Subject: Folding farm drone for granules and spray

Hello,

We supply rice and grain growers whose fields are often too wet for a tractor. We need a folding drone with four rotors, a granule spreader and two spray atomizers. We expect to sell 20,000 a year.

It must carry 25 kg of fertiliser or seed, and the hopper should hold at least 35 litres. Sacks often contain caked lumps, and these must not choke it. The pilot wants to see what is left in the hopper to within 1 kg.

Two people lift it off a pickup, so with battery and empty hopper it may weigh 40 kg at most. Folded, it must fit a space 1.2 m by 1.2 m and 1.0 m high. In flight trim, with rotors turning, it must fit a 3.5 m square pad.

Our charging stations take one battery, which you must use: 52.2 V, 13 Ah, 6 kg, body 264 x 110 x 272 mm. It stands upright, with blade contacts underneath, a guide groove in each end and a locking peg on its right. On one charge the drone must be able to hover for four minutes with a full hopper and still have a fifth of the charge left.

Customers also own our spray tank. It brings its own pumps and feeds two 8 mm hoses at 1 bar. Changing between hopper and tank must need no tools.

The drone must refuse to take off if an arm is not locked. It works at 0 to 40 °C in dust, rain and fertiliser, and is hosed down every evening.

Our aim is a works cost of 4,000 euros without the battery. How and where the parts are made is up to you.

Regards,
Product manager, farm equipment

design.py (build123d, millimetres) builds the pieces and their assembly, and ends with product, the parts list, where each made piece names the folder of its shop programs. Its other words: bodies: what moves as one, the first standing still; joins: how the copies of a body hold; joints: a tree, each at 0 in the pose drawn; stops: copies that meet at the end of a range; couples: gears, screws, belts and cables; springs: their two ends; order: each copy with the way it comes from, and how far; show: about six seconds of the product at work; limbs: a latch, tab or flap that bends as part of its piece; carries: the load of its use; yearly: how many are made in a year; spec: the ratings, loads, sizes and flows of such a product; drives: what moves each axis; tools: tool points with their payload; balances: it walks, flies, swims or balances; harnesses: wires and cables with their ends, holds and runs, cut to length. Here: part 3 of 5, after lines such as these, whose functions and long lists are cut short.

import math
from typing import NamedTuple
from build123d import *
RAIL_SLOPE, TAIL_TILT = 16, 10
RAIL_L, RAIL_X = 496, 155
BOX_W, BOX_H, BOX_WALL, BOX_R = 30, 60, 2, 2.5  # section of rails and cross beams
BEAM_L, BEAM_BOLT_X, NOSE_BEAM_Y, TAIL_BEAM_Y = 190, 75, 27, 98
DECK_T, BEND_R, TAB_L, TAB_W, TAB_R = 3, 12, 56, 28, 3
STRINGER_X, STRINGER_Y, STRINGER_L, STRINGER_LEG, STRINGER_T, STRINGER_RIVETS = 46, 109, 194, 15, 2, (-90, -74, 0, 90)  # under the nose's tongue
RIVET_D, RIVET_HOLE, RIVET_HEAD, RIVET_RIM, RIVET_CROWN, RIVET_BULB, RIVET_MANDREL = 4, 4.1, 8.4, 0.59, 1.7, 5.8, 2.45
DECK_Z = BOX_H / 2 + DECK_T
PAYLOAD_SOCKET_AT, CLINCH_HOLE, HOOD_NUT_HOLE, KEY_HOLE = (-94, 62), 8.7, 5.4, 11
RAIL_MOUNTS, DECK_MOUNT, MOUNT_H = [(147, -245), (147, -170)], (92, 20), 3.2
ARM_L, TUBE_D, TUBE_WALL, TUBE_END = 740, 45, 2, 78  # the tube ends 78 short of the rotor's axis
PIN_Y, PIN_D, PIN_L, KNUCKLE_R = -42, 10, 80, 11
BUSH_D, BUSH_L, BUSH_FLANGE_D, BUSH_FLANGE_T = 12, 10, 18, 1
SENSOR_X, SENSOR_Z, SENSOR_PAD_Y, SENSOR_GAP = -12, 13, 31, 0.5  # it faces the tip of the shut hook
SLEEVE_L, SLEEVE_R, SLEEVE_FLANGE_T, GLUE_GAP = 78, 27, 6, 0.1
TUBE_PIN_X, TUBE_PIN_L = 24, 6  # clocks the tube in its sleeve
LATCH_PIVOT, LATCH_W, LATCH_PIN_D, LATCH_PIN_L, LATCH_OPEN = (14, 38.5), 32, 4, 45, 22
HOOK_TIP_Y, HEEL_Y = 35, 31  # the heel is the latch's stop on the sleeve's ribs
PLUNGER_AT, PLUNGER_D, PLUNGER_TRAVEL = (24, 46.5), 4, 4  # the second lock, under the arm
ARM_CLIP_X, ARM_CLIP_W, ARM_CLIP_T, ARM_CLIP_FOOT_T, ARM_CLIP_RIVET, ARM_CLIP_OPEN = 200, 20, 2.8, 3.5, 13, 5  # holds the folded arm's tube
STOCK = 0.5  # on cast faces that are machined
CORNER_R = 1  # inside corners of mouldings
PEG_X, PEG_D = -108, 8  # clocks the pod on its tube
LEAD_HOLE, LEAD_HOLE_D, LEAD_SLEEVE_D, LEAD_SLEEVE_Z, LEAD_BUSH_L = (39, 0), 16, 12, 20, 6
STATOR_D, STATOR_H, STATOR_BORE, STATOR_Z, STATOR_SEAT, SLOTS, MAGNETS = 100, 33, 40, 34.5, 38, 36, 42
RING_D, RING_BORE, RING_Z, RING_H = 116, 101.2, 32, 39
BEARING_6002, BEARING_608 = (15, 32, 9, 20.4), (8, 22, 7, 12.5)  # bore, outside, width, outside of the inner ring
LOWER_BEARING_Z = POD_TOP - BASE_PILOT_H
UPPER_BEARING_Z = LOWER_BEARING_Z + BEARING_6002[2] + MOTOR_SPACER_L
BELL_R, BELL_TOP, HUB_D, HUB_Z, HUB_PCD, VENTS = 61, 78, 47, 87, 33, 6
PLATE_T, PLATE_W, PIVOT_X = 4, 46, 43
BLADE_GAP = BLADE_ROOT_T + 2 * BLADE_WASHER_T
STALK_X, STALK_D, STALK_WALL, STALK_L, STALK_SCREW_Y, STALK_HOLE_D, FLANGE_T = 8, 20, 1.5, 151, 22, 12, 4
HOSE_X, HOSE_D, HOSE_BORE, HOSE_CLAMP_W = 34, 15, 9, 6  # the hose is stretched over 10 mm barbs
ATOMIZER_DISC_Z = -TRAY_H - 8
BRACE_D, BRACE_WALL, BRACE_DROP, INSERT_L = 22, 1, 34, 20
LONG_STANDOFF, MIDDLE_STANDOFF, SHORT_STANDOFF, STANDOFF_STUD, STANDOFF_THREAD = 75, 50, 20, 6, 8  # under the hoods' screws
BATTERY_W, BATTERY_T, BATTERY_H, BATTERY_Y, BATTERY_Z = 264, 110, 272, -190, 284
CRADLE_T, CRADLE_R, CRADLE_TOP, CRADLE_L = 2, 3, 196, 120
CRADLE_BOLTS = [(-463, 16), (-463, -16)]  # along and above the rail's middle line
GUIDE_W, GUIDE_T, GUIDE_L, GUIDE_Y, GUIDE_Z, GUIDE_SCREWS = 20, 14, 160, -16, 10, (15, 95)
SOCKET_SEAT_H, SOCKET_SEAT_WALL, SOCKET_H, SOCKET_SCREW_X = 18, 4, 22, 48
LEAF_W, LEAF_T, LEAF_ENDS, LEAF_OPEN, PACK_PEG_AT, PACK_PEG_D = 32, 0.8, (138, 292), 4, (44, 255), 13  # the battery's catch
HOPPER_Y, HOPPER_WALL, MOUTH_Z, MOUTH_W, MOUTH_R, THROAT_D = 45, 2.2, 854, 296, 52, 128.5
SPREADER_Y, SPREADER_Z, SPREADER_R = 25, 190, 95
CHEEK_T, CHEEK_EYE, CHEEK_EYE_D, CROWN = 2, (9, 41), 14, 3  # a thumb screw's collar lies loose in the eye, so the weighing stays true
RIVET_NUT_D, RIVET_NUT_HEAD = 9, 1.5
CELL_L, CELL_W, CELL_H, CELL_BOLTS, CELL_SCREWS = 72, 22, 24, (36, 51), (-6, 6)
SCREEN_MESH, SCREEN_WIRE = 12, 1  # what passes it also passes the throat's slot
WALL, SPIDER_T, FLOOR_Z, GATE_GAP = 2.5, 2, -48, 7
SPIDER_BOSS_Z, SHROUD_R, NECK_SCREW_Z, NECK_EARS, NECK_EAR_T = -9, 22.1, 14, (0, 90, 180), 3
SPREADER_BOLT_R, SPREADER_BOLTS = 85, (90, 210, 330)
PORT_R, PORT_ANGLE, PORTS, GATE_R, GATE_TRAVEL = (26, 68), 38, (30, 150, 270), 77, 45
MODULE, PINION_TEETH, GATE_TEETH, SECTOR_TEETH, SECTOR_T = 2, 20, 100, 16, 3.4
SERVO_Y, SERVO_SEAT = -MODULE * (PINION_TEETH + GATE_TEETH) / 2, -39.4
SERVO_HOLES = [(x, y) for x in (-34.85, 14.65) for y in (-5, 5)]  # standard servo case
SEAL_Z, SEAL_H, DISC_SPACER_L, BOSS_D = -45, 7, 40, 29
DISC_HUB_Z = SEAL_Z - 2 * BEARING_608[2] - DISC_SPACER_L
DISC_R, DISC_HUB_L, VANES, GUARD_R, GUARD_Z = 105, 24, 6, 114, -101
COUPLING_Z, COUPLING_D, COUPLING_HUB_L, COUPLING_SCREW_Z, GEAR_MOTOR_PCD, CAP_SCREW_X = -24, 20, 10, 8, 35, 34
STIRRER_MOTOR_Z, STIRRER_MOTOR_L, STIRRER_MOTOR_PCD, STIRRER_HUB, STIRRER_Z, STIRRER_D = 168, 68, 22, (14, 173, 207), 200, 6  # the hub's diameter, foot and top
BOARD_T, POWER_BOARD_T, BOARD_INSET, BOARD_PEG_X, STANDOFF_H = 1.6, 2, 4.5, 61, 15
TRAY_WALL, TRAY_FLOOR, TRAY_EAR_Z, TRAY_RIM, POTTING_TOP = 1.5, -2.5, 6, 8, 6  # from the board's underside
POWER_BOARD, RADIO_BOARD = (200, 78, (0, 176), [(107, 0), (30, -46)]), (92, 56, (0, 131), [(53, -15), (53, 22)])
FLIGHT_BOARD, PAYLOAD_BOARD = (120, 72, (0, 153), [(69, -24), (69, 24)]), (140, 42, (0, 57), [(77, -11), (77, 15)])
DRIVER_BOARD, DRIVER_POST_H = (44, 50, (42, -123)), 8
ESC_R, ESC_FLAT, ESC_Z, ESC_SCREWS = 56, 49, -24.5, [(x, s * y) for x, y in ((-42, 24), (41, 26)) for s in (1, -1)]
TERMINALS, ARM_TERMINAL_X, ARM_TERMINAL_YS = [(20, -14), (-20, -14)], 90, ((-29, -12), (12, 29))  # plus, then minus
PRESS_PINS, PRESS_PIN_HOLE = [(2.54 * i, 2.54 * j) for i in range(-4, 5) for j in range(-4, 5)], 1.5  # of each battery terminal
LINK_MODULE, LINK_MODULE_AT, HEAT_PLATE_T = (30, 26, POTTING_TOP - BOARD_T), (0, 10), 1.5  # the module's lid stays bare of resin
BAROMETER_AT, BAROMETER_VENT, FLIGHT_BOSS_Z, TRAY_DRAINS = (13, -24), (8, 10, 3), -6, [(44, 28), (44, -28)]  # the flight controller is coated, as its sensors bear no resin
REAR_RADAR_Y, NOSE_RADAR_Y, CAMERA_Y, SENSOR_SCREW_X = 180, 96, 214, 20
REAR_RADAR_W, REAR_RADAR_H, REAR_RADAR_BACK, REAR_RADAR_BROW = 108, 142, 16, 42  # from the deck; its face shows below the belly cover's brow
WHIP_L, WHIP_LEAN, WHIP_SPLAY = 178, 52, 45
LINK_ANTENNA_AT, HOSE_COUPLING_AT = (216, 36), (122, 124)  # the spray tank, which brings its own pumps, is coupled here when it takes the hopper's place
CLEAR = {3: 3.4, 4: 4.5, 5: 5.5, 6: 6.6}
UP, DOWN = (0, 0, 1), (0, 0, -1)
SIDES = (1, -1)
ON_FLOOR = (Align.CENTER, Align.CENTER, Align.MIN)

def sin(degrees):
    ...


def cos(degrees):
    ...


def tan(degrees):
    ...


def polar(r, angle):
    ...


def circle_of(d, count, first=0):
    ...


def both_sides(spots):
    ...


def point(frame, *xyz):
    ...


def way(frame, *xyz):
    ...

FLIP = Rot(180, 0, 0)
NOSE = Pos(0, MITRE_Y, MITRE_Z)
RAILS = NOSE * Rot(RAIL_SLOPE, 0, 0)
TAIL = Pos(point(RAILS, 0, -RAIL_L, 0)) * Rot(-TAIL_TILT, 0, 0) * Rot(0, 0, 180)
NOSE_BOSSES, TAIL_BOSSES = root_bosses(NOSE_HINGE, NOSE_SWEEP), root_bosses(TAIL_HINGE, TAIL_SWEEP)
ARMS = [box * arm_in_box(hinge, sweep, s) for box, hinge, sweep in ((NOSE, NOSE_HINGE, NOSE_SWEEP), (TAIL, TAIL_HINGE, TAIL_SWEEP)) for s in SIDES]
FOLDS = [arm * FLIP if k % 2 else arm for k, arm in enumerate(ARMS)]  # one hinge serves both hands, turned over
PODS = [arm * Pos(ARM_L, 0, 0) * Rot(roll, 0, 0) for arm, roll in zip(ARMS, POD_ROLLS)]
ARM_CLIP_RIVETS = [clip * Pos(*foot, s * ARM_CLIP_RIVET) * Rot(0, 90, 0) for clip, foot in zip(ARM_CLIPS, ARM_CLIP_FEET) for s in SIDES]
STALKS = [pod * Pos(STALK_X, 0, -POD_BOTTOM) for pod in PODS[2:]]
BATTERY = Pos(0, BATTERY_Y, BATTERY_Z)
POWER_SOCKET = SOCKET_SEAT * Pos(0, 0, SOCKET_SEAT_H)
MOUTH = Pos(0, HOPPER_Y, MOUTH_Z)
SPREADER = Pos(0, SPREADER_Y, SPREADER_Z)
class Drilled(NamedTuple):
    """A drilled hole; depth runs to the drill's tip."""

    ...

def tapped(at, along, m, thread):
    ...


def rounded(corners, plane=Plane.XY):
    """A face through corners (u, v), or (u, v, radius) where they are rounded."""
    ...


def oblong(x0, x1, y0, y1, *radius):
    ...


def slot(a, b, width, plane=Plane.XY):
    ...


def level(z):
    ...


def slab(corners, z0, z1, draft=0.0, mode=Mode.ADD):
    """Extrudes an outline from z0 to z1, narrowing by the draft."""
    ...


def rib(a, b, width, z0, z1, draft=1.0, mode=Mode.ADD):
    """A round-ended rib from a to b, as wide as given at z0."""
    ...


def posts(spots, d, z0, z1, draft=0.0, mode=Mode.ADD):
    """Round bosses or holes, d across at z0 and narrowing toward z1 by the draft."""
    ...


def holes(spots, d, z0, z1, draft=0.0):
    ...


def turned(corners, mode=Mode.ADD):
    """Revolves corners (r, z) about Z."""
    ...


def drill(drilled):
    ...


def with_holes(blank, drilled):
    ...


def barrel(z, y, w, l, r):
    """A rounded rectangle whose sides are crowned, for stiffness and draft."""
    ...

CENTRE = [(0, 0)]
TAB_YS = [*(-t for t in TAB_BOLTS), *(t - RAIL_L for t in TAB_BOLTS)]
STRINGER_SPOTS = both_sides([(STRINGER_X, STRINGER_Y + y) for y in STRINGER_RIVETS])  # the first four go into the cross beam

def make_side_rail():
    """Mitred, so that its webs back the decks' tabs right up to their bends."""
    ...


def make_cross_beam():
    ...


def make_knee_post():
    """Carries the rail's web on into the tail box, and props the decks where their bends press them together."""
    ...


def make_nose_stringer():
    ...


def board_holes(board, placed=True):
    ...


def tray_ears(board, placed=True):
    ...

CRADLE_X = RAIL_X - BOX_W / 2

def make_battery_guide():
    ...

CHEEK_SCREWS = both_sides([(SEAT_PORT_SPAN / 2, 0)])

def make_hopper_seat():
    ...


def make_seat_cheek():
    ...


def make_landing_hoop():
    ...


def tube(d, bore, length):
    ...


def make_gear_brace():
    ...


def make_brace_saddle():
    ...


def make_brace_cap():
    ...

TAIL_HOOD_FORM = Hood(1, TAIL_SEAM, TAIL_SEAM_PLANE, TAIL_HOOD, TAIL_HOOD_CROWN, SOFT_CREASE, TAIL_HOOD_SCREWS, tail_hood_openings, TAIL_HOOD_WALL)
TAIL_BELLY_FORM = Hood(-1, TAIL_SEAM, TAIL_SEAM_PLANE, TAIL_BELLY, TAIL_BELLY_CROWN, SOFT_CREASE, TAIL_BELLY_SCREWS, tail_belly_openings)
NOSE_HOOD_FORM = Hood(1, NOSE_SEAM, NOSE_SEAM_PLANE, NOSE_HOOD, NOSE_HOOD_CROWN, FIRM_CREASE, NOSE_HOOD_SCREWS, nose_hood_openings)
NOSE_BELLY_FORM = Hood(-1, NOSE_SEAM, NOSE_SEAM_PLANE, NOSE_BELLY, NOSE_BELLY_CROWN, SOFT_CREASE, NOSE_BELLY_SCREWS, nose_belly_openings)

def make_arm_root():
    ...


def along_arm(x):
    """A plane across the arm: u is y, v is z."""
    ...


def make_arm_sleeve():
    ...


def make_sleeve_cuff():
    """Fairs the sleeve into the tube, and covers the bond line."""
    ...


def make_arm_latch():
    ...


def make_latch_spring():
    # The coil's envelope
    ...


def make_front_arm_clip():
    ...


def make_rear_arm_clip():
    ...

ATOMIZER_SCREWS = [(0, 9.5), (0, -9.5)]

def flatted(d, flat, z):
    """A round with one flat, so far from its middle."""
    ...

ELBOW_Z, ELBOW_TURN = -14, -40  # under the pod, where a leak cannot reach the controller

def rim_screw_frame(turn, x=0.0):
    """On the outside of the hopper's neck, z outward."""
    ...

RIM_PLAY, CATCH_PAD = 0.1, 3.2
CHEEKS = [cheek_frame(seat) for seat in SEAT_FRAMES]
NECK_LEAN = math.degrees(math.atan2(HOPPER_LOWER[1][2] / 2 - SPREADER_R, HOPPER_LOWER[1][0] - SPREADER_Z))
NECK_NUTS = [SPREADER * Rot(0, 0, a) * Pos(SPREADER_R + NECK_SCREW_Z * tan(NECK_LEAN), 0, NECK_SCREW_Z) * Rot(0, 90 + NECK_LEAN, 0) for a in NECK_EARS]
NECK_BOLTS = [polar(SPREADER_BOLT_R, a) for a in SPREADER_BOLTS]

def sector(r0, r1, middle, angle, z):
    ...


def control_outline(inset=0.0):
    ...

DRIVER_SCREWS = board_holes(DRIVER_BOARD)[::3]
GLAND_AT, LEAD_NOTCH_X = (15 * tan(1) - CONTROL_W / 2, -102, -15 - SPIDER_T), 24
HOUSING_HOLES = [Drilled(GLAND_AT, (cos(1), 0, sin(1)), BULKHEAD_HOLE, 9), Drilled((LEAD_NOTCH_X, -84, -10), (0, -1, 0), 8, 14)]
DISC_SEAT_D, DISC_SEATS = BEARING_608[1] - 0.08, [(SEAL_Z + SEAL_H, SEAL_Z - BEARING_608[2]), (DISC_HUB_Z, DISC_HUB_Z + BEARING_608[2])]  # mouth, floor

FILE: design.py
def spreader_housing_moulding():
    top, floor, r, seat = -SPIDER_T, FLOOR_Z + WALL, SPREADER_R, BEARING_608[1] / 2 - 0.3
    fall, (step, lower_step) = (top - FLOOR_Z) * tan(1.5), (z for _, z in DISC_SEATS)
    with BuildPart() as control_room:
        slab(control_outline(WALL), top, floor, 1)
        holes(CENTRE, 2 * r + 1, floor, top, 0.6)
        fillet(control_room.edges().group_by(Axis.Z)[0], CORNER_R)
    with BuildPart() as housing:
        slab(control_outline(), top, FLOOR_Z, 1)
        add(control_room.part, mode=Mode.SUBTRACT)
        turned([(0, top), (r, top), (r - fall, FLOOR_Z), (0, FLOOR_Z)])
        turned([(0, top), (r - WALL, top), (r - WALL - fall, floor, 2), (0, floor)], Mode.SUBTRACT)
        posts(NECK_BOLTS, 11.5, FLOOR_Z, SPIDER_BOSS_Z, 0.6)
        for a in SPREADER_BOLTS:
            extrude(Rot(0, 0, a) * rounded(oblong(SPREADER_BOLT_R, r - 1.5, -3.3, 3.3), level(FLOOR_Z)), SPIDER_BOSS_Z - 1 - FLOOR_Z, dir=UP, taper=0.6)
        posts(NECK_BOLTS, 11.5, FLOOR_Z, FLOOR_Z - GATE_GAP, 1)
        holes(NECK_BOLTS, 6.8, FLOOR_Z - GATE_GAP, top, 0.6)
        posts(CENTRE, BOSS_D, FLOOR_Z, SEAL_Z + SEAL_H, 1)
        fillet(housing.edges().filter_by_position(Axis.Z, floor - 0.01, floor + 0.01).sort_by_distance((0, 0, floor))[0], CORNER_R)
        turned([(SHROUD_R - 2, floor), (SHROUD_R - 0.15, floor), (SHROUD_R - 0.23, floor + 4), (SHROUD_R - 0.7, floor + 5), (SHROUD_R - 1.9, floor + 5)])  # pilot of the spider's shroud
        posts(CENTRE, BOSS_D, FLOOR_Z, DISC_HUB_Z, 0.8)
        turned([(0, SEAL_Z + SEAL_H), (seat, SEAL_Z + SEAL_H), (seat - 0.25, step + STOCK), (9.4, step + STOCK), (9.8, lower_step - STOCK), (seat - 0.15, lower_step - STOCK), (seat, DISC_HUB_Z), (0, DISC_HUB_Z)], Mode.SUBTRACT)
        for a in PORTS:
            extrude(sector(*PORT_R, a, PORT_ANGLE, FLOOR_Z), WALL, dir=UP, mode=Mode.SUBTRACT)
        servo = [(x, SERVO_Y + y) for x, y in SERVO_HOLES]
        posts(servo, 6.6, floor - 1, SERVO_SEAT, 1)
        holes(servo, 2.3, SERVO_SEAT, FLOOR_Z)
        slab(oblong(-30.6, 10.4, SERVO_Y - 10.3, SERVO_Y + 10.3, 0.8), FLOOR_Z, floor, mode=Mode.SUBTRACT)
        posts(DRIVER_SCREWS, 6.6, floor - 1, floor + DRIVER_POST_H, 1)
        holes(DRIVER_SCREWS, 2.3, floor + DRIVER_POST_H, floor - 0.7)
    return housing.part


def make_spreader_housing():
    r = DISC_SEAT_D / 2
    with BuildPart() as housing:
        add(spreader_housing_moulding())
        for mouth, floor in DISC_SEATS:
            turned([(0, floor), (r, floor), (r, mouth - math.copysign(0.6, mouth - floor)), (r + 0.6, mouth), (0, mouth)], Mode.SUBTRACT)
        drill(HOUSING_HOLES)
    return housing.part


GEAR_MOTOR_SCREWS, CAP_SCREWS, MOTOR_LEAD_AT = circle_of(GEAR_MOTOR_PCD, 4, 45), both_sides([(CAP_SCREW_X + 4, 0)]), (0, -28.5)
STIRRER_MOTOR_SCREWS, NECK_EAR_H = circle_of(STIRRER_MOTOR_PCD, 4, 45), NECK_SCREW_Z + 9
SPIDER_HOLES = [*(tapped((*at, SPIDER_BOSS_Z), UP, 5, 11) for at in NECK_BOLTS), *(tapped((*at, 0), DOWN, 3, 11) for at in CAP_SCREWS),
                *(Drilled(tuple(point(at, 0, 0, RIVET_NUT_HEAD + NECK_EAR_T) - SPREADER.position), tuple(way(at, *DOWN)), 7, 7) for at in NECK_NUTS),
                Drilled((0, 0, NECK_EAR_H), DOWN, 25.5, NECK_EAR_H + 12)]  # the motor's pilot, which takes the sprue away


def neck_ears(thick, width):
    """They lean with the hopper's neck, on the heads of its nuts."""
    with BuildPart() as ear:
        loft([rounded(oblong(x, x + thick, -width / 2 - z * tan(2), width / 2 + z * tan(2)), level(z)) for z in (-SPIDER_T, NECK_EAR_H) for x in [SPREADER_R + RIVET_NUT_HEAD + z * tan(NECK_LEAN)]])
    return [Rot(0, 0, a) * ear.part for a in NECK_EARS]


def spreader_spider_casting():
    """Carries the motor in the throat and leads its heat out to the granules and the rotors' wash. Its shroud centres it on the housing and keeps the coupling clean; its tail shuts the control box."""
    t, tip = -SPIDER_T, FLOOR_Z + WALL + 0.3
    with BuildPart() as spider:
        slab(control_outline(), t, 0, 5)
        posts(CENTRE, 2 * SPREADER_R, t, 0, 5)
        for a in NECK_EARS:
            extrude(Rot(0, 0, a) * rounded(oblong(SPREADER_R - 5, SPREADER_R + 3, -10, 10), level(t)), SPIDER_T, dir=UP, taper=5)
        add(neck_ears(NECK_EAR_T, 22))
        for a in (45, 135, 225, 315):
            extrude(sector(CAP_SCREW_X + 10, THROAT_D / 2 + 6, a, 74, 0), SPIDER_T, dir=DOWN, taper=5, mode=Mode.SUBTRACT)
        turned([(SHROUD_R - 0.8, t), (SHROUD_R + 2.4, t), (SHROUD_R + 1.6, tip), (SHROUD_R, tip)])
        for a in NECK_EARS:
            rib(polar(SHROUD_R + 2, a), polar(SPREADER_BOLT_R - 4, a), 3.2, t, SPIDER_BOSS_Z + 1, 3)
        posts(CAP_SCREWS, 7.5, t, SPIDER_BOSS_Z, 3)
        posts(NECK_BOLTS, 11.5, t, SPIDER_BOSS_Z, 3)
        for spots, d in ((GEAR_MOTOR_SCREWS, CLEAR[4] + 0.3), ([MOTOR_LEAD_AT], 7.4)):
            holes(spots, d, 0, t, 5)
    return spider.part


def make_spreader_spider():
    return with_holes(spreader_spider_casting(), SPIDER_HOLES)


def cone_outline(inset):
    r, top = CAP_SCREW_X - inset, STIRRER_MOTOR_Z + 2 - inset
    return [(r, 0), (r - 2, 96), (17.5 - inset, top)]


def make_motor_cone():
    """Covers the disc's motor, and carries the stirrer's under its top."""
    r = CAP_SCREW_X
    with BuildPart() as cone:
        turned([(0, 0), (r + 9, 0), (r + 8.9, 2), (r, 2, 0.8), *((*c, 2.5) for c in cone_outline(0)[1:]), (0, STIRRER_MOTOR_Z + 2)])
        turned([(0, 0), *cone_outline(2), (0, STIRRER_MOTOR_Z)], Mode.SUBTRACT)
        holes(CAP_SCREWS, CLEAR[3], 0, 2)
        for spots, d in ((CENTRE, 16.1), (STIRRER_MOTOR_SCREWS, CLEAR[3])):
            holes(spots, d, STIRRER_MOTOR_Z, STIRRER_MOTOR_Z + 2)
    return cone.part


GUARD_TOP = FLOOR_Z - GATE_GAP


def make_spreader_guard():
    r, z = SPREADER_R - 1, GUARD_TOP
    with BuildPart() as guard:
        turned([(GATE_R - 6, z), (r, z, 3), (r + 4, GUARD_Z + 6, 3), (GUARD_R - 0.1, GUARD_Z + WALL), (GUARD_R, GUARD_Z), (GUARD_R - 2, GUARD_Z), (r + 1.7, GUARD_Z + 3.9, 5), (r - 2.3, z - WALL, 1), (GATE_R - 5.9, z - WALL)])
        holes(NECK_BOLTS, CLEAR[5], z, z - WALL)
    return guard.part


def gear_face(teeth, middles, z):
    """Involute teeth of 20 degrees at the angles given; fewer than all make a sector."""
    pitch = MODULE * teeth / 2
    base, tip, root = pitch * cos(20), pitch + MODULE, pitch - 1.25 * MODULE
    start = max(base, root)

    def flank(r, middle, side):
        roll = math.acos(base / r)
        return polar(r, middle + side * math.degrees((math.pi * MODULE / 4 - 0.1) / pitch + tan(20) - math.radians(20) - math.tan(roll) + roll))

    def foot(middle, side):
        return tuple(v * root / start for v in flank(start, middle, side))

    with BuildSketch(level(z)) as sketch:
        with BuildLine():
            for a in middles:
                for s in SIDES:
                    ThreePointArc(*(flank(r, a, s) for r in (start, pitch, tip)))
                    if start > root:
                        Line(foot(a, s), flank(start, a, s))
                Line(flank(tip, a, -1), flank(tip, a, 1))
            for a, b in zip(middles, middles[1:]):
                Line(foot(a, 1), foot(b, -1))
            Polyline(foot(middles[-1], 1), *(CENTRE if len(middles) < teeth else []), foot(middles[0], -1))
        make_face()
    return sketch.sketch


GATE_TOP, GATE_BOTTOM = FLOOR_Z - 0.3, GUARD_TOP + 0.2
GATE_SECTOR = [270 + (k - 1.5) * 360 / GATE_TEETH for k in range(SECTOR_TEETH)]


def make_spreader_gate():
    """Drawn open. It shuts clockwise, seen from above."""
    under = GATE_TOP - WALL
    with BuildPart() as gate:
        extrude(gear_face(GATE_TEETH, GATE_SECTOR, GATE_TOP), GATE_TOP - GATE_BOTTOM, dir=DOWN)
        holes(CENTRE, MODULE * (GATE_TEETH - 5), GATE_BOTTOM, GATE_TOP - SECTOR_T, 2)
        posts(CENTRE, 2 * GATE_R, GATE_TOP, GATE_BOTTOM, 1)
        turned([(BOSS_D / 2 + 3, under), (GATE_R - 3.2, under), (GATE_R - 3, GATE_BOTTOM), (BOSS_D / 2 + 2.8, GATE_BOTTOM)], Mode.SUBTRACT)
        holes(CENTRE, BOSS_D + 0.4, GATE_TOP, GATE_BOTTOM, 0.8)
        for a in PORTS:
            extrude(sector(*PORT_R, a, PORT_ANGLE, GATE_TOP), WALL, dir=DOWN, mode=Mode.SUBTRACT)
    return gate.part


def spline(z):
    """The 25-tooth spline of a standard servo."""
    return rounded([polar(2.95 - 0.2 * (k % 2), k * 7.2) for k in range(50)], level(z))


PINION_TOP, SPLINE_H = FLOOR_Z - 0.7, 3.6


def make_gate_pinion():
    with BuildPart() as pinion:
        extrude(gear_face(PINION_TEETH, [90 + k * 360 / PINION_TEETH for k in range(PINION_TEETH)], PINION_TOP), PINION_TOP - GATE_BOTTOM, dir=DOWN)
        turned([(6, GATE_BOTTOM), (15, GATE_BOTTOM), (14.8, PINION_TOP - WALL), (6.2, PINION_TOP - WALL)], Mode.SUBTRACT)
        extrude(spline(PINION_TOP), SPLINE_H, dir=DOWN, mode=Mode.SUBTRACT)
        holes(CENTRE, 3.2, PINION_TOP, GATE_BOTTOM)
    return pinion.part


DISC_Z = DISC_HUB_Z - DISC_HUB_L
DISC_SHAFT_TOP, DISC_SHAFT_END, DISC_FLAT = COUPLING_Z - 3, DISC_Z - 12, 3.2
DISC_STUB_Z = COUPLING_Z - 2 - COUPLING_HUB_L
DISC_SHAFT = [(2.3, DISC_SHAFT_END), (3, DISC_SHAFT_END + 0.7), (3, DISC_Z + 2), (3.5, DISC_Z + 2), (4.002, DISC_Z + 2.5), (4.002, SEAL_Z), (5.5, SEAL_Z), (6, SEAL_Z + 1.2)]
DISC_STUB = [(3.6, DISC_SHAFT_TOP), (3.995, DISC_SHAFT_TOP - 0.4), (3.995, DISC_STUB_Z), (6, DISC_STUB_Z)]


def make_spreader_shaft():
    with BuildPart() as shaft:
        turned([(0, DISC_SHAFT_END), *DISC_SHAFT, *reversed(DISC_STUB), (0, DISC_SHAFT_TOP)])
        for z0, z1 in ((DISC_Z, DISC_HUB_Z - 1), (DISC_STUB_Z + 0.5, DISC_SHAFT_TOP)):
            slab(oblong(DISC_FLAT, 6, -6, 6), z0, z1, mode=Mode.SUBTRACT)
    return shaft.part


STIRRER_REACH, STIRRER_END_Z, STIRRER_R, STIRRER_TAIL, STIRRER_FLAT, STIRRER_SCREW_Z = 52, 8, 12, 11, 2.5, STIRRER_HUB[1] + 5
STIRRER_BORE = Drilled((0, 0, STIRRER_HUB[1]), UP, 5.8, 14, ream=6.02)
STIRRER_HUB_HOLES = [Drilled((0, STIRRER_HUB[0] / 2, STIRRER_Z), (0, -1, 0), STIRRER_D + 0.1, 18), tapped((STIRRER_HUB[0] / 2, 0, STIRRER_SCREW_Z), (-1, 0, 0), 4, 6.6)]


def make_stirrer_hub():
    with BuildPart() as hub:
        posts(CENTRE, *STIRRER_HUB)
        drill([STIRRER_BORE, *STIRRER_HUB_HOLES])
    return hub.part


def make_stirrer():
    """A finger that creeps round the cone and breaks bridges over the throat."""
    with BuildPart() as stirrer:
        with BuildLine():
            path = FilletPolyline((0, -STIRRER_TAIL, STIRRER_Z), (0, STIRRER_REACH, STIRRER_Z), (0, STIRRER_REACH, STIRRER_END_Z), radius=STIRRER_R)
        with BuildSketch(Plane(path @ 0, z_dir=path % 0)):
            Circle(STIRRER_D / 2)
        sweep(path=path)
    return stirrer.part


def make_spreading_disc():
    z = DISC_Z
    with BuildPart() as disc:
        turned([(0, z), (DISC_R, z), (DISC_R - 0.1, z + 3), (7.4, z + 3, 1.5), (7, DISC_HUB_Z - 1.5), (6, DISC_HUB_Z), (0, DISC_HUB_Z)])
        for k in range(VANES):
            rib(polar(22, k * 360 / VANES), polar(DISC_R - 3, k * 360 / VANES - 12), 2.4, z + 2, z + 19, 1)
        extrude(flatted(8.15, DISC_FLAT + 0.08, z), DISC_HUB_L, dir=UP, mode=Mode.SUBTRACT)
        holes(CENTRE, 8.15, DISC_HUB_Z, DISC_HUB_Z - 2)
    return disc.part


# ---- Boards ----

def plain_board(board, screws=None):
    t = POWER_BOARD_T if board is POWER_BOARD else BOARD_T
    with BuildPart() as piece:
        with BuildSketch():
            RectangleRounded(*board[:2], 3)
        extrude(amount=t)
        holes(screws or board_holes(board, False), 3.2, 0, t)
    return piece.part


def make_distribution_board():
    with BuildPart() as board:
        add(plain_board(POWER_BOARD))
        holes([(x + u, y + v) for x, y in TERMINALS for u, v in PRESS_PINS], PRESS_PIN_HOLE, 0, POWER_BOARD_T)
    return board.part


def make_radio_board():
    return plain_board(RADIO_BOARD)


def make_flight_controller():
    return plain_board(FLIGHT_BOARD)


def make_payload_board():
    return plain_board(PAYLOAD_BOARD)


def make_spreader_board():
    return plain_board(DRIVER_BOARD, board_holes(DRIVER_BOARD, False)[::3])


def make_speed_controller():
    with BuildPart() as board:
        extrude(Rot(0, 0, 180) * flatted(2 * ESC_R, ESC_FLAT, 0), BOARD_T)
        holes(ESC_SCREWS, 3.2, 0, BOARD_T)
        holes([(STALK_X, 0)], STALK_HOLE_D, 0, BOARD_T)
    return board.part


def round_board(board, out):
    w, l = board[0] / 2 + out, board[1] / 2 + out
    return oblong(-w, w, -l, l, 3 + out)


def tray_room(board, pegs=True):
    """Four bosses set the board above the floor."""
    with BuildPart() as room:
        slab(round_board(board, 1), TRAY_RIM, TRAY_FLOOR, 2)
        fillet(room.edges().group_by(Axis.Z)[0], CORNER_R)
        holes(board_holes(board, False), 6.2, TRAY_FLOOR, 0, 5)
        if pegs:
            holes(board_holes(board, False), 3.1, 0, BOARD_T + 1, 5)
    return room.part


def board_tray(board, pegs=True):
    w, l = board[0] / 2, board[1] / 2
    with BuildPart() as tray:
        slab(round_board(board, 1 + TRAY_WALL), TRAY_RIM, TRAY_FLOOR - TRAY_WALL, 2)
        fillet(tray.edges().group_by(Axis.Z)[0], CORNER_R + TRAY_WALL)
        for x, y in tray_ears(board, False):
            rib((max(-w, min(w, x)), max(-l, y)), (x, y), 9, TRAY_RIM, TRAY_EAR_Z, 5)
        add(tray_room(board, pegs), mode=Mode.SUBTRACT)
        holes(tray_ears(board, False), CLEAR[3] + 0.3, TRAY_EAR_Z, TRAY_RIM, 5)
    return tray.part


def make_distribution_tray():
    return board_tray(POWER_BOARD)


def make_radio_tray():
    """Of metal, as it is the transmitter's heat sink."""
    return board_tray(RADIO_BOARD)


HEAT_PLATE_HALF, HEAT_PLATE_SCREWS = [(24, -6, 3), (30, 20, 2), (43, 20, 2), (46, 16.5, 2), (59, 16.5, 3), (59, 31, 3)], tray_ears(RADIO_BOARD, False)[2:]
HEAT_PLATE = HEAT_PLATE_HALF + [(-x, y, r) for x, y, r in reversed(HEAT_PLATE_HALF)]


def make_heat_plate():
    """Leads the link module's heat to the rim of its tray."""
    with BuildPart() as plate:
        slab(HEAT_PLATE, 0, HEAT_PLATE_T)
        holes(HEAT_PLATE_SCREWS, CLEAR[3], 0, HEAT_PLATE_T)
    return plate.part


def make_flight_tray():
    """The board is screwed to four bosses, and the floor drains."""
    screws = board_holes(FLIGHT_BOARD, False)
    with BuildPart() as tray:
        add(board_tray(FLIGHT_BOARD, pegs=False))
        posts(screws, 5.8, TRAY_FLOOR - TRAY_WALL, FLIGHT_BOSS_Z, 3)
        holes(screws, 2.4, 0, FLIGHT_BOSS_Z)
        holes(both_sides(TRAY_DRAINS), 5, TRAY_FLOOR, TRAY_FLOOR - TRAY_WALL)
    return tray.part


def make_payload_tray():
    return board_tray(PAYLOAD_BOARD)


def make_potting(board):
    """Covers both faces of the board; only sealed sockets and the terminals' tops stand out of it."""
    # The sealant that is brushed over the tightened lugs is left out
    with BuildPart() as potting:
        add(tray_room(board))
        split(bisect_by=level(POTTING_TOP), keep=Keep.BOTTOM)
        add(plain_board(board), mode=Mode.SUBTRACT)
    return potting.part


# ---- Bought parts ----

CAP_HEADS, BUTTON_HEADS = {3: (5.5, 2.5), 4: (7, 3), 5: (8.5, 4), 6: (10, 5)}, {3: (5.7, 1.65, 2), 4: (7.6, 2.2, 2.5), 6: (10.5, 3.3, 4)}
PILLAR_THREADS = [(0, 14), (BOX_H, BOX_H - 14)]
LOCK_NUTS = {3: (5.5, 2.4, 4), 4: (7, 3.2, 5), 6: (10, 5.2, 7), 8: (13, 6.8, 9.2)}

def hexagon(flats, z0, z1, mode=Mode.ADD):
    slab(circle_of(flats / cos(30), 6), z0, z1, mode=mode)


def make_cap_screw(m, length):
    head, key = CAP_HEADS[m]
    with BuildPart() as screw:
        turned([(0, -length), (0.4 * m, -length), (m / 2, 0.1 * m - length), (m / 2, 0), (head / 2, 0), (head / 2, 0.9 * m), (head / 2 - 0.1 * m, m), (0, m)])
        hexagon(key, m, 0.45 * m, Mode.SUBTRACT)
    return screw.part


def make_button_screw(m, length):
    head, high, key = BUTTON_HEADS[m]
    with BuildPart() as screw:
        turned([(0, -length), (0.4 * m, -length), (m / 2, 0.1 * m - length), (m / 2, 0), (head / 2, 0), (head / 2, 0.15 * high), (0.43 * head, 0.5 * high), (0.39 * m, high), (0, high)])
        hexagon(key, high, 0.3 * high, Mode.SUBTRACT)
    return screw.part


def make_tapping_screw(d, length):
    with BuildPart() as screw:
        turned([(0, -length), (0.1 * d, -length), (d / 2, 0.8 * d - length), (d / 2, 0), (0.95 * d, 0), (0.95 * d, 0.48 * d), (0.62 * d, 0.83 * d), (0, 0.83 * d)])
        for w, l in ((0.4, 0.1), (0.1, 0.4)):
            slab(oblong(-w * d, w * d, -l * d, l * d), 0.83 * d, 0.38 * d, mode=Mode.SUBTRACT)
    return screw.part


def make_set_screw(m, length):
    with BuildPart() as screw:
        turned([(0, -length), (0.4 * m, -length), (m / 2, 0.1 * m - length), (m / 2, 0), (0, 0)])
        hexagon(m / 2, 0, -0.39 * length, Mode.SUBTRACT)
    return screw.part


def make_lock_nut(m):
    flats, body, high = LOCK_NUTS[m]
    with BuildPart() as nut:
        hexagon(flats, 0, body)
        posts(CENTRE, 0.94 * flats, body, high, 20)
        holes(CENTRE, m, 0, high)
    return nut.part


def make_shoulder_screw(length):
    """ISO 7379, 10 mm shoulder, M8; the shoulder ends on z = 0."""
    with BuildPart() as screw:
        turned([(0, -13), (3.3, -13), (4, -12.3), (4, 0), (4.985, 0), (4.985, length), (8, length), (8, length + 6.4), (7.4, length + 7), (0, length + 7)])
        hexagon(5, length + 7, length + 2.8, Mode.SUBTRACT)
    return screw.part


def make_pin(d, length):
    with BuildPart() as pin:
        Cylinder(d / 2, length, align=ON_FLOOR)
        chamfer(pin.edges().filter_by(GeomType.CIRCLE), 0.1 * d)
    return pin.part


def make_hinge_bush():
    with BuildPart() as bush:
        r, low = PIN_D / 2 + 0.02, BUSH_FLANGE_T - BUSH_L
        turned([(r, low), (BUSH_D / 2 - 0.3, low), (BUSH_D / 2, low + 0.8), (BUSH_D / 2, 0), (BUSH_FLANGE_D / 2, 0), (BUSH_FLANGE_D / 2, BUSH_FLANGE_T), (r, BUSH_FLANGE_T)])
    return bush.part


def make_standoff():
    with BuildPart() as standoff:
        hexagon(5.5, 0, STANDOFF_H)
        posts(CENTRE, 3, 0, -6)
        holes(CENTRE, 3, STANDOFF_H, STANDOFF_H - 6)
    return standoff.part


def make_hood_standoff(length):
    with BuildPart() as standoff:
        hexagon(7, 0, length)
        posts(CENTRE, 4, 0, -STANDOFF_STUD)
        holes(CENTRE, 4, length, length - STANDOFF_THREAD)
    return standoff.part


def make_gel_mount():
    with BuildPart() as mount:
        turned([(0, -6), (1.5, -6), (1.5, 0), (5, 0), (5, 3), (3.5, STANDOFF_H / 2, 6), (5, STANDOFF_H - 3), (5, STANDOFF_H), (0, STANDOFF_H)])
        holes(CENTRE, 3, STANDOFF_H, STANDOFF_H - 4.5)
    return mount.part


def make_pillar():
    with BuildPart() as pillar:
        hexagon(10, 0, BOX_H)
        for z0, z1 in PILLAR_THREADS:
            holes(CENTRE, 6, z0, z1)
    return pillar.part


def make_rivet_body(grip):
    """A blind rivet, as set."""
    r, bore, back = RIVET_D / 2, RIVET_MANDREL / 2, -grip
    with BuildPart() as body:
        with BuildSketch(Plane.XZ):
            with BuildLine():
                Polyline((RIVET_HEAD / 2, RIVET_RIM), (RIVET_HEAD / 2, 0), (r, 0), (r, back))
                Spline((r, back), (RIVET_BULB / 2, back - 0.4 * RIVET_D), (0.54 * RIVET_D, back - RIVET_D), tangents=((1, 0), (-0.2, -1)))
                Polyline((0.54 * RIVET_D, back - RIVET_D), (bore, back - RIVET_D), (bore, RIVET_CROWN))
                ThreePointArc((bore, RIVET_CROWN), (0.32 * RIVET_HEAD, RIVET_RIM + 0.72 * (RIVET_CROWN - RIVET_RIM)), (RIVET_HEAD / 2, RIVET_RIM))
            make_face()
        revolve(axis=Axis.Z)
    return body.part


def make_rivet_mandrel(grip):
    """Broken off inside the head."""
    tail = -grip - RIVET_D
    with BuildPart() as mandrel:
        posts(CENTRE, RIVET_MANDREL, tail, 0.3 * RIVET_CROWN)
        posts(CENTRE, 0.92 * RIVET_D, tail, tail - 0.4 * RIVET_D)
        fillet(mandrel.edges().group_by(Axis.Z)[0], 0.25 * RIVET_D)
    return mandrel.part


def make_rivet_nut():
    # Drawn before its slotted neck is folded up behind the wall
    r = RIVET_NUT_D / 2
    with BuildPart() as nut:
        turned([(3, RIVET_NUT_HEAD), (8, RIVET_NUT_HEAD), (8, 0), (r, 0), (r, -14), (3, -14)])
    return nut.part


def make_thumb_screw():
    """DIN 464, M6 x 16."""
    with BuildPart() as screw:
        turned([(0, -16), (2.4, -16), (3, -15.4), (3, 0), (6, 0), (6, 10, 1), (12, 10, 0.5), (12, 15, 0.5), (0, 15)])
        holes(circle_of(24.4, 30), 1.4, 10, 15)
    return screw.part


def make_plunger_body():
    with BuildPart() as body:
        posts(CENTRE, 6, 0, 12)
        hexagon(6, 12, 20)
        holes(CENTRE, PLUNGER_D + 0.06, 0, 20)
    return body.part


def make_plunger_pin():
    r = PLUNGER_D / 2
    with BuildPart() as pin:
        turned([(0, -PLUNGER_TRAVEL), (r - 0.4, -PLUNGER_TRAVEL), (r, 0.4 - PLUNGER_TRAVEL), (r, 20), (4, 20), (4, 25, 2), (6, 27, 1), (6, 30.5, 1.5), (0, 30.5)])
    return pin.part


TUBE_L = ARM_L - TUBE_END - SLEEVE_FLANGE_T


def make_arm_tube(roll):
    """The angle between its two holes sets the pod's roll."""
    with BuildPart() as arm:
        with BuildSketch(along_arm(SLEEVE_FLANGE_T)):
            Circle(TUBE_D / 2)
            Circle(TUBE_D / 2 - TUBE_WALL, mode=Mode.SUBTRACT)
        extrude(amount=TUBE_L)
        holes([(ARM_L + PEG_X, 0)], PEG_D, -TUBE_D / 2, 0)
        with Locations(Pos(TUBE_PIN_X, 0, 0) * Rot(90 - roll, 0, 0)):
            Cylinder(LATCH_PIN_D / 2 + 0.02, 2 * TUBE_D, mode=Mode.SUBTRACT)
    return arm.part


def make_arm_sensor():
    with BuildPart() as sensor:
        turned([(0, 0), (2.5, 0), (2.5, -16), (2, -16), (2, -18), (0, -18)])
    return sensor.part


def make_inner_ring(bore, outside, width, shoulder):
    return tube(shoulder, bore, width)


def make_outer_ring(bore, outside, width, shoulder):
    return tube(outside, shoulder + 0.1, width)


def make_motor_stator():
    r, z = STATOR_D / 2, STATOR_Z
    with BuildPart() as stator:
        turned([(STATOR_BORE / 2, STATOR_SEAT), (22.5, STATOR_SEAT), (22.5, 49), (36, 49), (36, z), (r, z), (r, z + STATOR_H), (36, z + STATOR_H), (36, 53), (22.5, 53), (22.5, 64), (STATOR_BORE / 2, 64)])
        with BuildSketch(level(z - 3)):  # coils
            with PolarLocations(43.5, SLOTS):
                Rectangle(10, 5.6)
        extrude(amount=STATOR_H + 6)
        holes(circle_of(58, 6), 11, 49, 53)
        posts([LEAD_HOLE], LEAD_SLEEVE_D, z + 1, LEAD_SLEEVE_Z)  # the three leads leave in a potted sleeve, and end in 5.5 mm bullet plugs
    return stator.part


def make_magnet_ring():
    with BuildPart() as ring:
        with BuildSketch(level(RING_Z)):
            Circle(RING_D / 2)
            RegularPolygon(RING_BORE / 2, MAGNETS, major_radius=False, mode=Mode.SUBTRACT)
        extrude(amount=RING_H)
    return ring.part


def make_thermal_pad(*size):
    with BuildPart() as pad:
        Box(*size, align=ON_FLOOR)
    return pad.part


def make_barometer_vent():
    w, l, h = BAROMETER_VENT
    with BuildPart() as vent:
        slab(oblong(-w / 2, w / 2, -l / 2, l / 2, 1.5), 0, h)
        slab(oblong(2 - w / 2, w / 2 - 2, 2 - l / 2, l / 2 - 2, 0.5), 0, h - 0.5, mode=Mode.SUBTRACT)
    return vent.part


def make_load_cell():
    y0 = -14
    with BuildPart() as cell:
        extrude(rounded([(y0, 2), (28, 2), (28, 0), (y0 + CELL_L, 0), (y0 + CELL_L, CELL_H - 2), (-y0, CELL_H - 2), (-y0, CELL_H), (y0, CELL_H)], Plane.YZ), CELL_W / 2, both=True)
        extrude(slot((18, CELL_H / 2), (24, CELL_H / 2), 12, Plane.YZ), CELL_W, both=True, mode=Mode.SUBTRACT)
        holes([(0, y) for y in CELL_BOLTS], 6, 0, 14)
        holes([(0, y) for y in CELL_SCREWS], 5, CELL_H, CELL_H - 12)
    return cell.part


SOCKET_IN_PACK = point(BATTERY.inverse() * POWER_SOCKET, 0, 0, SOCKET_H + 1)  # the pack stands on the cradle, clear of the socket


def make_battery():
    w, t, h, (_, y, z) = BATTERY_W / 2, BATTERY_T / 2, BATTERY_H, SOCKET_IN_PACK
    with BuildPart() as pack:
        with BuildSketch(Plane.YZ.offset(w - 10)):  # the catch's peg, ramped from below
            with Locations(PACK_PEG_AT):
                Circle(PACK_PEG_D / 2)
        extrude(amount=CRADLE_X - w + 10)
        split(bisect_by=Plane((CRADLE_X - 1.5, *PACK_PEG_AT), z_dir=(cos(22), 0, -sin(22))), keep=Keep.BOTTOM)
        slab(oblong(-w, w, -t, t, 14), 0, h)
        slab(oblong(-42, 42, y - 16, 0, 8), z, h)  # the connector's head
        chamfer(pack.edges().group_by(Axis.Z)[-1], 4)
        slab(oblong(-30.2, 30.2, y - 6.2, y + 6.2), z, z + 16.5, mode=Mode.SUBTRACT)
        for s in SIDES:
            slab(oblong(s * (CRADLE_X - CRADLE_T - GUIDE_T - 0.3), s * w, GUIDE_Y - GUIDE_W / 2 - 0.3, GUIDE_Y + GUIDE_W / 2 + 0.3), 0, h - 40, mode=Mode.SUBTRACT)
            slab(oblong(s * (w - 30), s * (w - 5), 8 - t, t - 8, 6), h, h + 12, 12)  # bumpers
        slab(oblong(-76, 76, 8 - t, t - 8, 12), h, h - 22, 8, Mode.SUBTRACT)  # room for a gloved hand
        extrude(rounded([(-112, h), (-96, h + 26, 14), (96, h + 26, 14), (112, h), (88, h), (80, h + 15, 6), (-80, h + 15, 6), (-88, h)], Plane.XZ), 13, both=True)  # handle
        for x in range(-96, 97, 24):  # cooling grooves
            slab(oblong(x - 5, x + 5, -t, 3 - t), 25, 170, mode=Mode.SUBTRACT)
        posts([(0, y + 4)], 16, h, h + 2)  # power button
    return pack.part


def make_battery_socket():
    with BuildPart() as socket:
        slab(oblong(-SOCKET_SCREW_X - 7, SOCKET_SCREW_X + 7, -12, 12, 5), 0, 4)
        slab(oblong(-40, 40, -15, 15, 4), 0, SOCKET_H)
        for x in range(-27, 28, 9):  # contact blades
            slab(oblong(x - 1, x + 1, -6, 6), SOCKET_H, SOCKET_H + 16)
        holes(both_sides([(SOCKET_SCREW_X, 0)]), CLEAR[4], 0, 4)
    return socket.part


SENSOR_SCREWS = both_sides([(SENSOR_SCREW_X, 0)])


def make_rear_radar():
    """Its face stands upright, in the belly cover's skin."""
    w, back, top = REAR_RADAR_W / 2, REAR_RADAR_BACK, REAR_RADAR_BROW - 10
    face, high = Plane((0, -36, top), x_dir=(1, 0, 0), z_dir=(0, -cos(TAIL_TILT), sin(TAIL_TILT))), REAR_RADAR_H - top
    with BuildPart() as radar:
        extrude(rounded([(back, 46), (-14, top), (face.origin.Y, top), (face.origin.Y + high * tan(TAIL_TILT), REAR_RADAR_H), (back, REAR_RADAR_H - 6)], Plane.YZ), w, both=True)
        fillet(radar.edges(), 5)
        slab(oblong(-30, 30, -12, 12, 5), 0, 50)
        extrude(rounded(oblong(10 - w, w - 10, 22, high - 10, 6), face), 1.5, dir=face.z_dir, taper=30)  # radome
        holes(SENSOR_SCREWS, 4, 0, 10)
    return radar.part


def make_nose_radar():
    with BuildPart() as radar:
        slab(oblong(-52, 52, -13, 13, 7), 0, 78)
        chamfer(radar.edges().group_by(Axis.Z)[-1], 4)
        holes(SENSOR_SCREWS, 4, 0, 10)
    return radar.part


def make_camera():
    with BuildPart() as camera:
        extrude(rounded(oblong(-54, 54, 0, 38, 8), Plane.XZ.offset(10)), 54, dir=(0, 1, 0))
        with BuildSketch(Plane.XZ.offset(-44)):  # lens between two lamps
            with Locations(*((x, 19) for x in (-34, 0, 34))):
                Circle(13)
                Circle(10, mode=Mode.SUBTRACT)
        extrude(amount=-4)
        holes(SENSOR_SCREWS, 4, 0, 10)
    return camera.part


def make_satellite_antenna():
    with BuildPart() as antenna:
        turned([(0, -15), (3, -15), (3, 0), (8, 0), (8, 44), (24, 52), (22, 98, 12), (0, 98)])
    return antenna.part


def make_link_antenna():
    with BuildPart() as antenna:
        turned([(0, 12), (3, 12), (3, 0), (10, 0), (10, -26, 7), (0, -26)])
        with Locations(Pos(0, 0, -16) * Rot(0, 180 - WHIP_LEAN, 0)):
            Cylinder(7, WHIP_L, align=ON_FLOOR)
            with Locations((0, 0, WHIP_L)):
                Cylinder(11, 18)
    return antenna.part


def elbow(stem, port_z):
    """Turned through corners (r, z) from the stem's end upward; its push-in port points along -x."""
    with BuildPart() as fitting:
        turned([(0, stem[0][1]), *stem, (8, port_z + 10, 4), (0, port_z + 10)])
        with Locations(Pos(0, 0, port_z) * Rot(0, -90, 0)):
            Cylinder(7.5, 16, align=ON_FLOOR)
            Cylinder(3.4, 16, align=ON_FLOOR, mode=Mode.SUBTRACT)
        holes(CENTRE, 7.5, stem[0][1], port_z + 4)
    return fitting.part


def make_hose_elbow():
    return elbow([(4.4, -26), (5, -23), (5, -10), (8, -10)], 0)


def make_tank_coupling():
    """The plug shuts itself when the tank's hose is pulled off."""
    return elbow([(4.4, -28), (5, -27), (5, -20), (6, -19), (6, -17), (5, -16), (5, -14), (6, -13), (6, 0), (9, 0), (9, 4), (8, 4)], 20)


def make_drip_valve():
    with BuildPart() as valve:
        turned([(3.2, -9), (5, -9), (5, 0), (8.8, 0), (8.8, 40), (7, 44), (5, 44), (5, 57), (4.4, 60), (3.2, 60)])
        with Locations(Pos(6, 0, 22) * Rot(0, 90, 0)):  # diaphragm cap
            Cylinder(8, 8, align=ON_FLOOR)
    return valve.part


def make_atomizer_motor():
    with BuildPart() as motor:
        turned([(2.03, -2), (4, -2), (4, 0), (14, 0), (14, 29), (13, 30), (0, 30), (0, 12), (2.03, 12)])
        holes(ATOMIZER_SCREWS, 3, 0, 5)
    return motor.part


def make_atomizer_shaft():
    shoulder = ATOMIZER_DISC_Z - WALL
    with BuildPart() as shaft:
        turned([(0, 12), (2, 12), (2, shoulder), (1.5, shoulder), (1.5, shoulder - 5), (0, shoulder - 5)])
        slab(oblong(1.6, 3, -3, 3), shoulder - 1, shoulder + 6, mode=Mode.SUBTRACT)
    return shaft.part


def make_hose_clamp():
    with BuildPart() as clamp:
        posts(CENTRE, HOSE_D + 1.2, 0, HOSE_CLAMP_W)
        slab(oblong(0, HOSE_D / 2 + 3.5, -2.5, 2.5, 1), 0, HOSE_CLAMP_W)  # the pinched ear
        holes(CENTRE, HOSE_D, 0, HOSE_CLAMP_W)
    return clamp.part


def make_gear_motor():
    with BuildPart() as motor:
        turned([(4.03, -2), (12.5, -2), (12.5, 0), (21, 0), (21, 32), (20.5, 32), (20.5, 33), (21, 33), (21, 80), (20, 81), (0, 81), (0, 12), (4.03, 12)])
        holes(GEAR_MOTOR_SCREWS, 4, 0, 9)
    return motor.part


def make_gear_motor_shaft():
    with BuildPart() as shaft:
        posts(CENTRE, 8, 12, -7)
        extrude(flatted(8, 3, -7), 14, dir=DOWN)
    return shaft.part


def make_coupling_hub():
    """From the coupling's middle; its tongue runs along y."""
    with BuildPart() as hub:
        posts(CENTRE, COUPLING_D, 2, 2 + COUPLING_HUB_L)
        for s in SIDES:
            slab(oblong(s * 2.5, s * COUPLING_D, -COUPLING_D, COUPLING_D), 2, 4.5, mode=Mode.SUBTRACT)
        holes(CENTRE, 8.02, 2, 2 + COUPLING_HUB_L)
        with Locations(Pos(0, 0, COUPLING_SCREW_Z) * Rot(0, 90, 0)):
            Cylinder(2, COUPLING_D, align=ON_FLOOR, mode=Mode.SUBTRACT)
    return hub.part


def make_coupling_disc():
    with BuildPart() as disc:
        posts(CENTRE, COUPLING_D, -4.5, 4.4)
        holes(CENTRE, 9.5, -4.5, 4.4)
        slab(oblong(-2.52, 2.52, -COUPLING_D, COUPLING_D), -4.5, -1.8, mode=Mode.SUBTRACT)
        slab(oblong(-COUPLING_D, COUPLING_D, -2.52, 2.52), 1.8, 4.4, mode=Mode.SUBTRACT)
    return disc.part


def make_stirrer_motor():
    with BuildPart() as motor:
        turned([(3.03, 2), (8, 2), (8, 0), (14, 0), (14, 1 - STIRRER_MOTOR_L), (13, -STIRRER_MOTOR_L), (0, -STIRRER_MOTOR_L), (0, -10), (3.03, -10)])
        holes(STIRRER_MOTOR_SCREWS, 3, 0, -6)
    return motor.part


def make_stirrer_motor_shaft():
    with BuildPart() as shaft:
        posts(CENTRE, 6, -10, 5)
        extrude(flatted(6, STIRRER_FLAT, 5), 11, dir=UP)
    return shaft.part


def make_servo_case():
    with BuildPart() as case:
        slab(oblong(-30.3, 10.1, -10, 10, 1), -26.7, 10)
        slab(oblong(-37.35, 17.15, -10, 10, 1.6), 0, 2.5)
        posts(CENTRE, 13, 10, 11.6)
        holes(SERVO_HOLES, 3.4, 0, 2.5)
        holes(CENTRE, 6, 11.6, 5)
    return case.part


def make_servo_output():
    with BuildPart() as output:
        posts(CENTRE, 5.94, 5, 11.7)
        extrude(spline(11.7), 3.7, dir=UP)
        holes(CENTRE, 3, 15.4, 8.4)
    return output.part


def make_gland():
    with BuildPart() as gland:
        turned([(0, -8), (6, -8), (6, 0), (7.2, 0), (7.2, 17, 3), (0, 17)])
        hexagon(15, 0, 4)
        holes(CENTRE, 6.4, -8, 17)
    return gland.part


def make_payload_socket():
    with BuildPart() as socket:
        turned([(0, -8), (6, -8), (6, 0), (7.5, 0), (7.5, 14), (6, 14), (6, 5), (4, 5), (4, 13.5), (0, 13.5)])
        hexagon(17, 0, 3)
    return socket.part


def make_thin_nut(m, flats, high):
    with BuildPart() as nut:
        hexagon(flats, 0, high)
        holes(CENTRE, m, 0, high)
    return nut.part


def make_clinch_nut(m, hole, d, high):
    with BuildPart() as nut:
        turned([(m / 2, -0.9), (hole / 2, -0.9), (hole / 2, 0), (d / 2, 0), (d / 2, high), (m / 2, high)])
    return nut.part


def make_shaft_seal():
    with BuildPart() as seal:
        turned([(7.5, 0), (11, 0), (11, SEAL_H), (9.6, SEAL_H), (9.6, 2), (8.2, 2), (8.4, 6.6), (7.6, 6.6), (6, 5), (7.4, 2)])
    return seal.part


def make_grommet(hole, bore):
    r, b = hole / 2, bore / 2
    with BuildPart() as grommet:
        turned([(b, -3, 0.4), (r - 0.5, -3), (r + 0.8, -0.6), (r + 0.8, 0), (r, 0), (r, DECK_T), (r + 2, DECK_T), (r + 2, DECK_T + 2, 0.8), (b, DECK_T + 2, 0.4)])
    return grommet.part


def make_tie_mount():
    with BuildPart() as mount:
        slab(oblong(-6.4, 6.4, -6.4, 6.4, 1), 0, 0.9)
        slab(oblong(-2, 2, -3.4, 3.4), 0.9, MOUNT_H)
        slab(oblong(-2, 2, -2, 2), 0.9, MOUNT_H - 0.8, mode=Mode.SUBTRACT)
    return mount.part


def make_tube_insert():
    return tube(BRACE_D - 2 * (BRACE_WALL + GLUE_GAP), 6, INSERT_L)


def make_hopper_screen():
    w = MOUTH_W - 16
    count = w // SCREEN_MESH
    with BuildPart() as screen:
        for layer in (0, 1):
            with BuildSketch(level(layer * SCREEN_WIRE).rotated((0, 0, 90 * layer))):
                with GridLocations(SCREEN_MESH, 0, count, 1):
                    Rectangle(SCREEN_WIRE, w)
                add(barrel(0, 0, w - 2, w - 2, MOUTH_R - 9), mode=Mode.INTERSECT)
                add(barrel(0, 0, w, w, MOUTH_R - 8) - barrel(0, 0, w - 6, w - 6, MOUTH_R - 11))
            extrude(amount=SCREEN_WIRE)
    return screen.part


# ---- Places of the fasteners ----

def on(frames, spots, z, under=False):
    """At each spot in each frame; under: turned over."""
    return [frame * Pos(x, y, z) * Rot(180 * under, 0, 0) for frame in frames for x, y in spots]


TAB_SPOTS = both_sides([(RAIL_X, y) for y in TAB_YS])
NOSE_BEAM_SPOTS, TAIL_BEAM_SPOTS = both_sides([(BEAM_BOLT_X, NOSE_BEAM_Y)]), both_sides([(BEAM_BOLT_X, TAIL_BEAM_Y)])
FRAME_FIXINGS = [at for s in SIDES for frame, spots in ((RAILS, TAB_SPOTS), (NOSE, NOSE_BEAM_SPOTS), (TAIL, TAIL_BEAM_SPOTS)) for at in on([frame], spots, s * DECK_Z, s < 0)]
HOODS = {"Tail hood": (TAIL, TAIL_HOOD_FORM), "Tail belly cover": (TAIL, TAIL_BELLY_FORM), "Nose hood": (NOSE, NOSE_HOOD_FORM), "Nose belly cover": (NOSE, NOSE_BELLY_FORM)}
HOOD_FIXINGS = [(at, length) for box, hood in HOODS.values() for spot, length in hood.screws.items() for at in on([box], both_sides([spot]), hood.side * DECK_Z, hood.side < 0)]
HOOD_SEAT_WALLS = [hood.wall for _, hood in HOODS.values() for _ in both_sides(hood.screws)]
NOSE_TOP_BOSSES = [NOSE_BOSSES[k] for k in (0, 2, 3)]
BOARD_SEATS = [(TAIL * Pos(0, 0, -BOX_H / 2), POWER_BOARD, False), (TAIL * Pos(0, 0, -DECK_Z), RADIO_BOARD, True), (NOSE * Pos(0, 0, -BOX_H / 2), FLIGHT_BOARD, False), (NOSE * Pos(0, 0, DECK_Z), PAYLOAD_BOARD, False)]
BOARDS = [deck * Pos(*board[2], 0) * Rot(0, 180 * under, 0) * Pos(0, 0, STANDOFF_H - TRAY_EAR_Z) for deck, board, under in BOARD_SEATS]
TRAY_EARS = [at * Pos(x, y, TRAY_EAR_Z) for at, (_, board, _) in zip(BOARDS, BOARD_SEATS) for x, y in tray_ears(board, False)]
DRIVER_Z = FLOOR_Z + WALL + DRIVER_POST_H
REAR_RADAR, NOSE_RADAR, CAMERA = TAIL * Pos(0, REAR_RADAR_Y, -DECK_Z) * FLIP, NOSE * Pos(0, NOSE_RADAR_Y, DECK_Z), NOSE * Pos(0, CAMERA_Y, -BOX_H / 2)
SATELLITE_ANTENNAS = on([NOSE], both_sides([NOSE_BOSSES[1]]), DECK_Z)
LINK_ANTENNAS = [TAIL * Pos(s * LINK_ANTENNA_AT[0], LINK_ANTENNA_AT[1], -DECK_Z) * Rot(0, 0, s * WHIP_SPLAY - 90) for s in SIDES]
HOSE_COUPLINGS = [TAIL * Pos(s * HOSE_COUPLING_AT[0], HOSE_COUPLING_AT[1], -BOX_H / 2) * Rot(0, 0, 90 + s * 50) for s in SIDES]
POD_ELBOWS = [stalk * Pos(HOSE_X, 0, ELBOW_Z) * Rot(0, 0, ELBOW_TURN) for stalk in STALKS]
GUIDES = [BATTERY * Pos(s * (CRADLE_X - CRADLE_T), GUIDE_Y, GUIDE_Z) * Rot(0, 0, 90 + s * 90) for s in SIDES]
CRADLE_FIXINGS = [RAILS * Pos(s * (CRADLE_X - CRADLE_T), y, z) * Rot(0, -s * 90, 0) for s in SIDES for y, z in CRADLE_BOLTS]
LEAF = BATTERY * Plane.YZ.offset(CRADLE_X - CRADLE_T - LEAF_T).location
ARM_SENSORS = [fold * Pos(SENSOR_X, HOOK_TIP_Y - SENSOR_GAP, SENSOR_Z) * Rot(-90, 0, 0) for fold in FOLDS]
PLUNGERS = [arm * Pos(PLUNGER_AT[0], s * PLUNGER_AT[1], -LATCH_W / 2 - 0.4) * FLIP for arm, s in zip(ARMS, 2 * SIDES)]
TUBES = on(PODS, [(-ARM_L, 0)], 0)
STRINGER_FIXINGS, CLIP_FIXINGS = on([NOSE], STRINGER_SPOTS, -DECK_Z - STRINGER_T, True), on(ARM_CLIP_RIVETS, CENTRE, ARM_CLIP_FOOT_T)
CHEEK_FIXINGS = [Pos(point(at, *screw, 0)) * Rot(0, math.copysign(90, at.position.X), 0) * Pos(0, 0, CHEEK_T / 2) for at in CHEEKS for screw in CHEEK_SCREWS]
COUPLING_HUBS = [SPREADER * Pos(0, 0, COUPLING_Z) * turn for turn in (FLIP, Rot(0, 0, 90))]
STIRRER_MOTOR = SPREADER * Pos(0, 0, STIRRER_MOTOR_Z)
MOTOR_BEARINGS = [pod * Pos(0, 0, z) for pod in PODS for z in (LOWER_BEARING_Z, UPPER_BEARING_Z)]
DISC_BEARINGS = [SPREADER * Pos(0, 0, z) for z in (SEAL_Z - BEARING_608[2], DISC_HUB_Z)]
CATCH = MOUTH * rim_screw_frame(0) * Pos(0, 0, CATCH_PAD)
GLAND = SPREADER * Pos(GLAND_AT) * Rot(0, -91, 0)
PAYLOAD_SOCKET = NOSE * Pos(*PAYLOAD_SOCKET_AT, -DECK_Z) * FLIP
UPPER_PLATE_Z = HUB_Z + PLATE_T + BLADE_GAP

if __name__ == "__main__":
    rail, beam, guide, seat, cell = make_side_rail(), make_cross_beam(), make_battery_guide(), make_hopper_seat(), make_load_cell()
    hoop, brace, saddle, brace_cap, insert = make_landing_hoop(), make_gear_brace(), make_brace_saddle(), make_brace_cap(), make_tube_insert()
    root, sleeve, latch, spring, bush, sensor = make_arm_root(), make_arm_sleeve(), make_arm_latch(), make_latch_spring(), make_hinge_bush(), make_arm_sensor()
    front_tube, cuff, plunger_body, plunger_pin, front_clip, rear_clip = make_arm_tube(0), make_sleeve_cuff(), make_plunger_body(), make_plunger_pin(), make_front_arm_clip(), make_rear_arm_clip()
    knee, pillar, stringer, seat_cheek, rivet_nut, thumb_screw = make_knee_post(), make_pillar(), make_nose_stringer(), make_seat_cheek(), make_rivet_nut(), make_thumb_screw()
    rivets, mandrels = ([make(grip) for grip in (STRINGER_T + DECK_T + BOX_WALL, STRINGER_T + DECK_T, ARM_CLIP_FOOT_T + BOX_WALL)] for make in (make_rivet_body, make_rivet_mandrel))
